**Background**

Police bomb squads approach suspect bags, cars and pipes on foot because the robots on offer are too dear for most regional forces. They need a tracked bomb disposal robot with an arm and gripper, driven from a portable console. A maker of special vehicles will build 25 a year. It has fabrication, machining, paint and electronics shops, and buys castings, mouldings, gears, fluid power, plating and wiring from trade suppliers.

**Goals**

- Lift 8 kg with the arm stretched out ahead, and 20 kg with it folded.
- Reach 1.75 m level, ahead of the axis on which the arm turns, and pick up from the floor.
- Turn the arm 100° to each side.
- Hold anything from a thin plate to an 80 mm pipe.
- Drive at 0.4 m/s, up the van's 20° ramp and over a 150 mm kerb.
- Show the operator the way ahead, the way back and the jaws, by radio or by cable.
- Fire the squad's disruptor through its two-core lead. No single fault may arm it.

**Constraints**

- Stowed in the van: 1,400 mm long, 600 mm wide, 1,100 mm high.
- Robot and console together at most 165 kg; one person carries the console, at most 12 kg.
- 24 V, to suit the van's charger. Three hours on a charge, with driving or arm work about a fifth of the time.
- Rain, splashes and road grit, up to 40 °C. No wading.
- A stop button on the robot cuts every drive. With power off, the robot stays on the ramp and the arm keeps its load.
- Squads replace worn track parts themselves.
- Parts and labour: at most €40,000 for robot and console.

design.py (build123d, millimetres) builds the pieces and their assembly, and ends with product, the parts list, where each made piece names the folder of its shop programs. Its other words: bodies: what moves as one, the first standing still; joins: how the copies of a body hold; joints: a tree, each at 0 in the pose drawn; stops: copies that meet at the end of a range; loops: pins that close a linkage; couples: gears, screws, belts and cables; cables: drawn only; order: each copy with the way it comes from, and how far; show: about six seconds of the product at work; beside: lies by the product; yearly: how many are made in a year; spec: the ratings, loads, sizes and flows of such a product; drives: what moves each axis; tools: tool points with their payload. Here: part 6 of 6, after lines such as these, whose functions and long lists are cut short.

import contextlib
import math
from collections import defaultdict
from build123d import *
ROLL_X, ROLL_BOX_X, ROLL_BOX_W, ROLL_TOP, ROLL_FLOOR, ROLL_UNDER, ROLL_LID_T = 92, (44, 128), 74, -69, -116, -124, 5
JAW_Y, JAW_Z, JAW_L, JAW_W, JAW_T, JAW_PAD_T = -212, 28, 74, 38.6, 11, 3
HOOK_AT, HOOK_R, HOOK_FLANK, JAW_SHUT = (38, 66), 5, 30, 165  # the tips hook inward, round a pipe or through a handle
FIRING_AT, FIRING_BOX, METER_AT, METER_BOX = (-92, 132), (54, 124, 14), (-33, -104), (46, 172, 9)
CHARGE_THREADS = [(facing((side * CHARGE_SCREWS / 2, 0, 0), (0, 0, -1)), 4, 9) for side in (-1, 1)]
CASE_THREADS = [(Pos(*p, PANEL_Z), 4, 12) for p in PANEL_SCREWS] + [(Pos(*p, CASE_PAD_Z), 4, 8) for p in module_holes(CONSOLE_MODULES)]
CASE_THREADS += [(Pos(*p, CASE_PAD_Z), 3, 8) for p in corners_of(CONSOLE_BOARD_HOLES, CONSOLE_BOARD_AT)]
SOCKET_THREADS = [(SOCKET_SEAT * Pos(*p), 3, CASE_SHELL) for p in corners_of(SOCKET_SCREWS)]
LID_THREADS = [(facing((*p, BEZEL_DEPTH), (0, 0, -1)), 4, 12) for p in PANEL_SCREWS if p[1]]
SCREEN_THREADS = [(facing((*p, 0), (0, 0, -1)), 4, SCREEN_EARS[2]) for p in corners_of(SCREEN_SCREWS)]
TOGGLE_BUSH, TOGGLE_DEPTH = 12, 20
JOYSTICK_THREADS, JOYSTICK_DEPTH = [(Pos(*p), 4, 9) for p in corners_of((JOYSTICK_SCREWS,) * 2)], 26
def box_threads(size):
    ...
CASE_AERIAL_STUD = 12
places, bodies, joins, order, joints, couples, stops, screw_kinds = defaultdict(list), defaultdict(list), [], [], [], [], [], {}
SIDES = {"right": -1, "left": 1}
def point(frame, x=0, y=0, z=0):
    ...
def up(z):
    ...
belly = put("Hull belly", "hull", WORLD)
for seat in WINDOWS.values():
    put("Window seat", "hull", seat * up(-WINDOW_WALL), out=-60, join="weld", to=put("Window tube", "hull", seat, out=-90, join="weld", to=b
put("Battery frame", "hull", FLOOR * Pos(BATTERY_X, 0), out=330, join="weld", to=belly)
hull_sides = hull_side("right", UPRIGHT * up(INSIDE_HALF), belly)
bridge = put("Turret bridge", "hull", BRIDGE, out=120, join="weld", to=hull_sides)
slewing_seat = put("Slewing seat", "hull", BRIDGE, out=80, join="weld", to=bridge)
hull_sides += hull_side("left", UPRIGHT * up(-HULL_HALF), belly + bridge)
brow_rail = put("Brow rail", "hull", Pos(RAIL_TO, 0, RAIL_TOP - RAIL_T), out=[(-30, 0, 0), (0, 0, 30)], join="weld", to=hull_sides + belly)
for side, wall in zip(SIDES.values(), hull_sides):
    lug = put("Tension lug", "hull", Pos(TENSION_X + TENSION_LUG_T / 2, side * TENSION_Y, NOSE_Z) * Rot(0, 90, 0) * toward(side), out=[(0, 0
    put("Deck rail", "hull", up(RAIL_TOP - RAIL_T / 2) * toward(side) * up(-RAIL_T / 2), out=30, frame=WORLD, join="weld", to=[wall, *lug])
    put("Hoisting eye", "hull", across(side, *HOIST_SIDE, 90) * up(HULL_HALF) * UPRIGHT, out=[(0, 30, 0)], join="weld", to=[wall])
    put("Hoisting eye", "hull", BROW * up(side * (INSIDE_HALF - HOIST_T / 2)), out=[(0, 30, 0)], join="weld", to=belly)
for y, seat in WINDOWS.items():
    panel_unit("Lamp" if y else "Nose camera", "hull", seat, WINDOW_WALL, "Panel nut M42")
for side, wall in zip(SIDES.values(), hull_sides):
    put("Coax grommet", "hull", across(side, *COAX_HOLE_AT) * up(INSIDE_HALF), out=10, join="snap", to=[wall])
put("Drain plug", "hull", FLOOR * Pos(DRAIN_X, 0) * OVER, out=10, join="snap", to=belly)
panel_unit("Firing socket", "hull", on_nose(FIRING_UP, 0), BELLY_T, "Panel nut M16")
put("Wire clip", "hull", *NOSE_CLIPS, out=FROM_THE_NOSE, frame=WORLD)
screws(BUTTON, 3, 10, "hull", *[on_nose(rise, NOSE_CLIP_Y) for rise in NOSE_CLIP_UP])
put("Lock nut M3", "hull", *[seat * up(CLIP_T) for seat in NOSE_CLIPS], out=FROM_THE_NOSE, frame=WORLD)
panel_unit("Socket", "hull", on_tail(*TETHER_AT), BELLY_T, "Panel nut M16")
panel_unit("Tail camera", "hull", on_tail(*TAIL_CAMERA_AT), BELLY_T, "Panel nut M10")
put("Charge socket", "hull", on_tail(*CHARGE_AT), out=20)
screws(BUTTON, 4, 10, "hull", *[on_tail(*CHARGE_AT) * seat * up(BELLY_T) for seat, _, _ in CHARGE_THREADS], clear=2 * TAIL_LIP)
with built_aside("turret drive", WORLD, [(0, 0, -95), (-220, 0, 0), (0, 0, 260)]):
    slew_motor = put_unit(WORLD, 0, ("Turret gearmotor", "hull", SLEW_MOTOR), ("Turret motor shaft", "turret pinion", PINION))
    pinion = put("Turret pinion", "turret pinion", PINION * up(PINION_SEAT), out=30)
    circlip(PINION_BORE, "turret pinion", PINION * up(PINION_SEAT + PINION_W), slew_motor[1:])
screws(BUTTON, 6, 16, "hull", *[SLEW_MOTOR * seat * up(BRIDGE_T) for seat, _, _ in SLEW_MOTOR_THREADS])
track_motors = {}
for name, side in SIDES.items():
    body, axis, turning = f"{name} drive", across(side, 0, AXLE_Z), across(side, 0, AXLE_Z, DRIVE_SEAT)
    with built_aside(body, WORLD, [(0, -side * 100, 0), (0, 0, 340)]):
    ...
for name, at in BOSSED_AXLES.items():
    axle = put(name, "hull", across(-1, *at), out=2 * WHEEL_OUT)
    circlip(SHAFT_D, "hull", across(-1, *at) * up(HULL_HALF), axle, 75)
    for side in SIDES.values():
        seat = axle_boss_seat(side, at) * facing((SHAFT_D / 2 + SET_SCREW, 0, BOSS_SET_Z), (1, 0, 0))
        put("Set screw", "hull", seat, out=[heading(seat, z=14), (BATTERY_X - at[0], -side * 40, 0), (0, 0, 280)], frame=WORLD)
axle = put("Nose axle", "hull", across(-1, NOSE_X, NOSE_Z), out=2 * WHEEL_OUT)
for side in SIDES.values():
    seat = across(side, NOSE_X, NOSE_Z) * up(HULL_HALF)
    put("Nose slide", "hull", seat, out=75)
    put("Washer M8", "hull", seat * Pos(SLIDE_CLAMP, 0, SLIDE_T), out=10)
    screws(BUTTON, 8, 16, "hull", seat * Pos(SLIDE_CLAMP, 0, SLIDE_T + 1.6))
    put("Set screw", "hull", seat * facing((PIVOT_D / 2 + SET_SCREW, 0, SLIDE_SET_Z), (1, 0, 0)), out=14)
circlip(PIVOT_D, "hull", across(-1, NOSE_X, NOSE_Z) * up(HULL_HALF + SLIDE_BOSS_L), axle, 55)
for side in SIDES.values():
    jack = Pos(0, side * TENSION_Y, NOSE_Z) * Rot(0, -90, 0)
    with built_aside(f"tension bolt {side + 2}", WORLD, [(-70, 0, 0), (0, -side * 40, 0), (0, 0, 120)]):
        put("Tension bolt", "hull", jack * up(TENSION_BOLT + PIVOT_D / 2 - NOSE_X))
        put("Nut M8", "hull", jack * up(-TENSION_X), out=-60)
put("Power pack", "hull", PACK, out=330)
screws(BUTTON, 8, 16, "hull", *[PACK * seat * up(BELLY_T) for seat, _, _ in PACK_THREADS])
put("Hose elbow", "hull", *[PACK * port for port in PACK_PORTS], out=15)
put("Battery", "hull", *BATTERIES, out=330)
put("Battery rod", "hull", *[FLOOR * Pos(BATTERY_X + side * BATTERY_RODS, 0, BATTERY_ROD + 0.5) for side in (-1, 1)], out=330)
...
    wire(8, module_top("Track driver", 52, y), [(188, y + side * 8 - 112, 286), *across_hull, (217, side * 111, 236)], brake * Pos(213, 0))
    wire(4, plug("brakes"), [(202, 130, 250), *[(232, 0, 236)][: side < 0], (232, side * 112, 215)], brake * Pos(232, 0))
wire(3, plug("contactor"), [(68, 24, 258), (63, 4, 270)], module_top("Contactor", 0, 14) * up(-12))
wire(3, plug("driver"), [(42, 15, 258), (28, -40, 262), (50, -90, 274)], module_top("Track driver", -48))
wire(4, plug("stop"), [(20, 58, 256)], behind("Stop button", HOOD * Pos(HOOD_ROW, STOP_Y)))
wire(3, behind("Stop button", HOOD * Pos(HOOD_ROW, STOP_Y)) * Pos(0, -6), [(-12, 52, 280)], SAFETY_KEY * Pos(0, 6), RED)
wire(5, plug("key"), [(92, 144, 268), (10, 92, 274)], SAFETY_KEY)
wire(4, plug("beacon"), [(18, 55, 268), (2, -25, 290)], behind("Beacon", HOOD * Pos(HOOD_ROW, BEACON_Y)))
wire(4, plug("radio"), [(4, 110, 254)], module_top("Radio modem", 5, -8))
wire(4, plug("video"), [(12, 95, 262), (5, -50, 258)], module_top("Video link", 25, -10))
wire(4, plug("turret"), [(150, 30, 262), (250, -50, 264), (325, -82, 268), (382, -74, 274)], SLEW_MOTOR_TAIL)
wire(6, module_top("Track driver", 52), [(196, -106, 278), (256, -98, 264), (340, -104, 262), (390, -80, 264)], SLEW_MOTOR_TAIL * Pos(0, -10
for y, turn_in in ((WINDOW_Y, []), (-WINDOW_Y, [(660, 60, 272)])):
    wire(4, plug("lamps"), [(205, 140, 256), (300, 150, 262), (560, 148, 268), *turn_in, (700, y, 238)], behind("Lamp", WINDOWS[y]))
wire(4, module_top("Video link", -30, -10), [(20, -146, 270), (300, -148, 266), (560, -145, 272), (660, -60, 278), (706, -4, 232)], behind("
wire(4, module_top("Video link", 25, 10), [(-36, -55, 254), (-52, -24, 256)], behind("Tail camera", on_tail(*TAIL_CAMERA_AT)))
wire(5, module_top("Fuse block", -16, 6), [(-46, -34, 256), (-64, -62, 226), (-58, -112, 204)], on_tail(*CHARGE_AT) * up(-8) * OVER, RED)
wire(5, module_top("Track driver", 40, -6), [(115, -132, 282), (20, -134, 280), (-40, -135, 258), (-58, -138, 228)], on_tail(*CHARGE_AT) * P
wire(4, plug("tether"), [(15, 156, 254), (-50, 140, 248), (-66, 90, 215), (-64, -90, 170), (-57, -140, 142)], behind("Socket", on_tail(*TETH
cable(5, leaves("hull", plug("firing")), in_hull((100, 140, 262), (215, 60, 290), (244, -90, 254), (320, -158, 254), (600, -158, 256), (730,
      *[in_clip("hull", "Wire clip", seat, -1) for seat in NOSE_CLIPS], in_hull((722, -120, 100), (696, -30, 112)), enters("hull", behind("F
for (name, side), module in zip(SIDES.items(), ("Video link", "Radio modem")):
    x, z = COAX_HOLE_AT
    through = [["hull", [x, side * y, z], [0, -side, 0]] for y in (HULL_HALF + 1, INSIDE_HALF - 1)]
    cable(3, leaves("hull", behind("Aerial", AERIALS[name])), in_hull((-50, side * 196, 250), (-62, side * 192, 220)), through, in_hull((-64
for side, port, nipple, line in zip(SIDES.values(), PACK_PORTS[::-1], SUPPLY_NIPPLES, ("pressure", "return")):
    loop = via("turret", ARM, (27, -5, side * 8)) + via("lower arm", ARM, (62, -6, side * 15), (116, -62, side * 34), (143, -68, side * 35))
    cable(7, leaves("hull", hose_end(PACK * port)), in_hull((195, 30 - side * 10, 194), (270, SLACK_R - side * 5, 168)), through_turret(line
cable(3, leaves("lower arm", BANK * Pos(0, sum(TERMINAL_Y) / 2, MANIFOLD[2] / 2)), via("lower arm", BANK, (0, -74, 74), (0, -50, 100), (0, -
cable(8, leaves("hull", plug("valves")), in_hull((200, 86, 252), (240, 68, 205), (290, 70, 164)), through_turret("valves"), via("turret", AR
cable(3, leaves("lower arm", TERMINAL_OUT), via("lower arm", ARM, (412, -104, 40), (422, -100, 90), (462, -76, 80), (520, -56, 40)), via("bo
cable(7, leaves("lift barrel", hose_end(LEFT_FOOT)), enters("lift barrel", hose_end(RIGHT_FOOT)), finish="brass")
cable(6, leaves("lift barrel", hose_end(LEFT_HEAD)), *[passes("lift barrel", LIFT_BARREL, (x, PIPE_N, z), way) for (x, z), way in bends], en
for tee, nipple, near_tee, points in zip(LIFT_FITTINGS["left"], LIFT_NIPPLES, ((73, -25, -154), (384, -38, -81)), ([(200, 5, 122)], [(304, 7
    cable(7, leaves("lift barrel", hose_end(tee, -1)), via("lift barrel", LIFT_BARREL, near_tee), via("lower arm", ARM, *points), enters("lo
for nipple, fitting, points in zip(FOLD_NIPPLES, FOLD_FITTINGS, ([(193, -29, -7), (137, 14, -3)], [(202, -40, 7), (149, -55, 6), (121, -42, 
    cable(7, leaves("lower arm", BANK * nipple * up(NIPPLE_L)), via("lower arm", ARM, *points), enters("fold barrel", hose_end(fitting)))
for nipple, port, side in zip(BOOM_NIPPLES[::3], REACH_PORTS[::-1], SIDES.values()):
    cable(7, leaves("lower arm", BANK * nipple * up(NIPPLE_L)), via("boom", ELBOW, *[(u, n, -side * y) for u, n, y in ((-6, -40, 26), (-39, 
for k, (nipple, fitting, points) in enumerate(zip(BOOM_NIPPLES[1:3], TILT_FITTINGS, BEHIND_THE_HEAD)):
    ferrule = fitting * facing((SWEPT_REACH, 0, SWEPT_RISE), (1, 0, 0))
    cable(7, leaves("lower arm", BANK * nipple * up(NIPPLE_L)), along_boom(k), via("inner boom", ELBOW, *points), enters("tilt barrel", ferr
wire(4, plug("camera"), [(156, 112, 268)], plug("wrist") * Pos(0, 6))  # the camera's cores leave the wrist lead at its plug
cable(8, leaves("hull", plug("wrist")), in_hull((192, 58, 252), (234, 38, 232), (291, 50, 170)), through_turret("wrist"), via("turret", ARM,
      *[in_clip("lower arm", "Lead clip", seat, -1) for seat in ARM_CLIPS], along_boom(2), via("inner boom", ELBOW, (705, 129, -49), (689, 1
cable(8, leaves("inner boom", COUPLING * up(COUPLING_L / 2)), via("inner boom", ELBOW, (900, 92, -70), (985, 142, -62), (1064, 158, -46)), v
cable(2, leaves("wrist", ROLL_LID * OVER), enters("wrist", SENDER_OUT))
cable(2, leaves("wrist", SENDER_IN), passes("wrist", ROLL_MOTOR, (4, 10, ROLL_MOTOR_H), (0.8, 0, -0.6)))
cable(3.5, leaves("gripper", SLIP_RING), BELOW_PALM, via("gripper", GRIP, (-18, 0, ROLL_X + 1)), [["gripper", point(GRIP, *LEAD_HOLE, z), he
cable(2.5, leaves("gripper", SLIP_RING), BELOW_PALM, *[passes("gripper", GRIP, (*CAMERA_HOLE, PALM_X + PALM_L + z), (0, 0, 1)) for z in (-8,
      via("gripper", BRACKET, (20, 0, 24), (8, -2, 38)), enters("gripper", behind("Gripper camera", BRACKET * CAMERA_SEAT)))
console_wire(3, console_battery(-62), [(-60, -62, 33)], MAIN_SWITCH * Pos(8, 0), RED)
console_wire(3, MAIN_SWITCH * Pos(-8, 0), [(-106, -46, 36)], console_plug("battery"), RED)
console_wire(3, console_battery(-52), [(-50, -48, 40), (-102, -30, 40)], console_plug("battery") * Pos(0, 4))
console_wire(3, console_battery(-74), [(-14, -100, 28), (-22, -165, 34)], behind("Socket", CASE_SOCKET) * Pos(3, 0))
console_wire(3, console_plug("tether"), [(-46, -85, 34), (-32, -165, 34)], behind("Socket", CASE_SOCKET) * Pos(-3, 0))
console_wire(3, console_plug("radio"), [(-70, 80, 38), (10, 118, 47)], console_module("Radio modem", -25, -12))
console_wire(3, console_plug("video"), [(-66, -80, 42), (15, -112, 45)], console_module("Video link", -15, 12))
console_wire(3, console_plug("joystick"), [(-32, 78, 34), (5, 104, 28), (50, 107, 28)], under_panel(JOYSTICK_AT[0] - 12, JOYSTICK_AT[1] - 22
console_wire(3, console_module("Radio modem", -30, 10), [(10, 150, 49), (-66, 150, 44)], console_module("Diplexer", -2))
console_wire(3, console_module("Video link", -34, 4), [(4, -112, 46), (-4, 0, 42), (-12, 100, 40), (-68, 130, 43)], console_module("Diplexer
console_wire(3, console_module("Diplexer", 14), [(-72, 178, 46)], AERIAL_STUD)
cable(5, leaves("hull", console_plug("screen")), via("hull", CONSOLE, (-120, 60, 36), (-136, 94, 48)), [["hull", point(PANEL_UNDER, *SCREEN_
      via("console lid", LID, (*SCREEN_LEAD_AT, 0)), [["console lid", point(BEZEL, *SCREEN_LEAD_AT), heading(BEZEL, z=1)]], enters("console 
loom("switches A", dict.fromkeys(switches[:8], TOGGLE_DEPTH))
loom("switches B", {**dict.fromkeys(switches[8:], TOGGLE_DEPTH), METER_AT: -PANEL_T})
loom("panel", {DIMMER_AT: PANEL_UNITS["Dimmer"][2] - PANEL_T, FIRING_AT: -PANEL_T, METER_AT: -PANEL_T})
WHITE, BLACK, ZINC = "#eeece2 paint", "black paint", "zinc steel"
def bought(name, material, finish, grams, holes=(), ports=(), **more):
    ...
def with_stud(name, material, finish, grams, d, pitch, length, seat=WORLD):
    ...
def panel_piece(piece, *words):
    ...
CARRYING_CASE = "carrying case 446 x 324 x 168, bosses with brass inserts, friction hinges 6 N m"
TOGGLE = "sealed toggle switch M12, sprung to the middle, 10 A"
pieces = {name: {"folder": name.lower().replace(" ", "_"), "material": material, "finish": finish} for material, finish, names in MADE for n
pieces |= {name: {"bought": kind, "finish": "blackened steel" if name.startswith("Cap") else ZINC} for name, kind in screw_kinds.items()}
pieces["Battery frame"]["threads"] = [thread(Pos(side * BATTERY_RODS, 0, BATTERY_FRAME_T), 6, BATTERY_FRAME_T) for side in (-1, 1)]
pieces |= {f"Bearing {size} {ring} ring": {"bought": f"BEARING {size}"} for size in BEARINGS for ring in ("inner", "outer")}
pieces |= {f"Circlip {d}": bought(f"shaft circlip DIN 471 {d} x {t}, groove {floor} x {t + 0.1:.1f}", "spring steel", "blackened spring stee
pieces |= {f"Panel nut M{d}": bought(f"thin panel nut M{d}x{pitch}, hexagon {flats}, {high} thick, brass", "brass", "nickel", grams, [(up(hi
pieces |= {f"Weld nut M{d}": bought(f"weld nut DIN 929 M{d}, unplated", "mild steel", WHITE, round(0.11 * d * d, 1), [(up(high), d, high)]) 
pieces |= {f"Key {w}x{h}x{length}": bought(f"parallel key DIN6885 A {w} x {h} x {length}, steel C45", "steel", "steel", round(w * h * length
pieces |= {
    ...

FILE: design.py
    "Main fuse": bought("MIDI fuse 100 A 32 V in covered holder", "pa6", "black plastic", 60),
    "Fuse block": bought("blade fuses 10 A and 15 A 32 V in a covered holder, a stud for each", "pa6", "black plastic", 55),
    "Diplexer": bought("diplexer 868 MHz and 2.4 GHz, 50 dB between its ports", "aluminium", "aluminium", 45),
    "Video sender": bought("video sender 2.4 GHz 10 mW, 12 V 0.7 W, with enable input", "aluminium", "aluminium", 6),
    "Lead coupling": bought("keyed cable plug and socket M23, 12 poles of 8 A, IP67", "brass", "nickel", 170),
    "Radio modem": bought("radio modem 868 MHz 0.5 W, 12 V, serial", "aluminium", "aluminium", 140),
    "Video link": bought("video link 2.4 GHz, four channels, 12 V 4 W", "aluminium", "aluminium", 130),
    "Console battery": bought("NiMH battery 12 V 9 Ah, ten D cells in a case, with 5 A fuse", "abs", "black plastic", 1600),
    "Charge socket": bought("charging socket 24 V 16 A with flap and fuse", "pa6", "black plastic", 110, CHARGE_THREADS),
    **panel_piece("Stop button", "emergency stop button 22 mm, large head, twist release, 2 NC, 10 A", "pa6", "#d8323c plastic", 70),
    **panel_piece("Beacon", "LED beacon 24 V 3 W, blue, for a 22 mm hole", "pc", "#1c2fb0 plastic", 60),
    **panel_piece("Isolator", "battery isolator 24 V 100 A, for a 22 mm hole", "pa6", "#6e1420 plastic", 110),
    **panel_piece("Safety key", "panel key switch 22 mm, 2 positions, maintained, 1 NO + 1 NC, 10 A, IP65, key free only when off", "pa6", "black plastic", 70),
    **panel_piece("Lamp", "LED lamp 12 V 5 W, IP67, M42 body", "aluminium", "#22262a glass", 90),
    **panel_piece("Nose camera", "colour camera 12 V 2 W, IP67, M42 body", "aluminium", "#16181a glass", 110),
    **panel_piece("Firing socket", "circular socket M16, 2 poles, with cap, for the firing lead", "brass", BLACK, 20),
    **panel_piece("Socket", "circular socket M16, 8 poles, for the tether", "brass", "nickel", 22),
    "Console socket": bought("circular flange socket, 8 poles, for the tether", "brass", "nickel", 36),
    **panel_piece("Tail camera", "bullet camera 32 mm, 12 V 1.5 W, IP67", "aluminium", BLACK, 60),
    **panel_piece("Gripper camera", "bullet camera 22 mm, 90 degrees wide, 12 V 1 W, IP67", "aluminium", BLACK, 22),
    **panel_piece("Aerial", "whip aerial, M10 stud", "tpe", "black rubber", 45),
    **panel_piece("Wrist aerial", "wire aerial 2.4 GHz, insulated in a coaxial M5 base", "stainless steel", "stainless steel", 9),
    **panel_piece("Dimmer", "potentiometer 10k with knob, for a 22 mm hole", "pa6", "#3f7fd0 plastic", 24),
    "Case base": bought(CARRYING_CASE, "pp", "#1a1b1e plastic", 1500, CASE_THREADS + SOCKET_THREADS),
    "Case lid": bought(CARRYING_CASE, "pp", "#1a1b1e plastic", 1350, LID_THREADS),
    "Screen": bought("open-frame LCD monitor 15 inch, 12 V 14 W", "glass", "#8b8d96 plastic", 1400, SCREEN_THREADS),
    "Toggle switch": with_stud(TOGGLE, "brass", "nickel", 31, 12, 1, TOGGLE_BUSH, up(TOGGLE_BUSH)),
    "Red toggle switch": with_stud("sealed toggle switch M12, on-off, 10 A, red lever", "brass", "#c0281e plastic", 31, 12, 1, TOGGLE_BUSH, up(TOGGLE_BUSH)),
    "Joystick": bought("joystick, two axes, Hall sensors, 5 V", "pa6", "black plastic", 95, JOYSTICK_THREADS),
    "Firing module": bought("key switch and guarded push button module 12 V", "abs", "#e0342c plastic", 120, box_threads(FIRING_BOX)),
    "Meter": bought("panel voltmeter and circuit tester 12 V", "abs", "#f2dc1e plastic", 110, box_threads(METER_BOX)),
    "Console aerial": with_stud("stub aerial with elbow, dual band, M10 stud", "tpe", "black rubber", 40, 10, 1.5, CASE_AERIAL_STUD),
}

product = {
    "name": "Tracked bomb disposal robot",
    "yearly": 25,
    "pieces": pieces,
    "bodies": dict(bodies),
    "joins": joins,
    "joints": joints,
    "stops": stops,
    "loops": loops,
    "couples": couples,
    "drives": [
        *[{"joint": f"{name} track", "by": track_motors[name], "rated": 35, "peak": 70, "speed": 390, "brake": True} for name in SIDES],
        # Turret and roll are held by their worms, the cylinders by counterbalance valves, and have no brake beside these
        {"joint": "turret", "by": slew_motor, "rated": 100, "peak": 180, "speed": 15, "brake": True},
        # Both lift cylinders pulling at their shortest lever, 119 mm, with 20 and 25 bar; only the left one is named
        {"joint": "shoulder", "by": cylinders["shoulder"], "rated": 475, "peak": 595, "speed": 6, "brake": True},
        # The elbow lifting at its shortest lever, 37 mm, with 70 and 75 bar; the extension, and the wrist at 27 mm, pulling with 70 and 90 bar.
        {"joint": "elbow", "by": cylinders["elbow"], "rated": 325, "peak": 350, "speed": 8, "brake": True},
        {"joint": "extension", "by": cylinders["extension"], "rated": 2000, "peak": 2600, "speed": 25, "brake": True},
        {"joint": "wrist", "by": cylinders["wrist"], "rated": 70, "peak": 90, "speed": 15, "brake": True},
        {"joint": "roll", "by": roll_motor, "rated": 8, "peak": 15, "speed": 48, "brake": True},
        # 30 W at 2900 rpm, through 720:1 at 56 %; the peak is at the bridge's 2.1 A. The two jaws share it.
        {"joint": "jaws", "by": jaw_motor[:2], "rated": 40, "peak": 48, "speed": 24, "brake": True},
    ],
    "tools": [{"on": palm[0], "at": point(WRIST, ROLL_X, JAW_Y - HOOK_AT[1]), "payload_kg": 8}],
    "cables": cables,
    "order": order,
    "beside": case[:1],
    "show": [
        {"move": {"right track": 240, "left track": 240, "turret": 30, "shoulder": 40, "elbow": 45}, "seconds": 1.5},
        {"move": {"shoulder": 75, "elbow": 42, "extension": 220, "wrist": 37, "roll": 90, "jaws": 90}, "seconds": 1.5},
        {"move": {"jaws": 155}, "seconds": 0.7},
        {"move": {"turret": -35, "shoulder": 45, "elbow": 65, "extension": 0, "wrist": 70, "roll": 0}, "seconds": 1.5},
        {"move": {"right track": 0, "left track": 0, "turret": 0, "shoulder": 0, "elbow": 10, "wrist": 0}, "seconds": 1.3},
    ],
    "spec": {"grams": 129000, "volts": 24, "run_hours": 3, "loads": [{"on": palm[0], "newtons": 196, "way": [0, 0, -1]}, {"joint": "jaws", "newton_metres": 48}]},
}
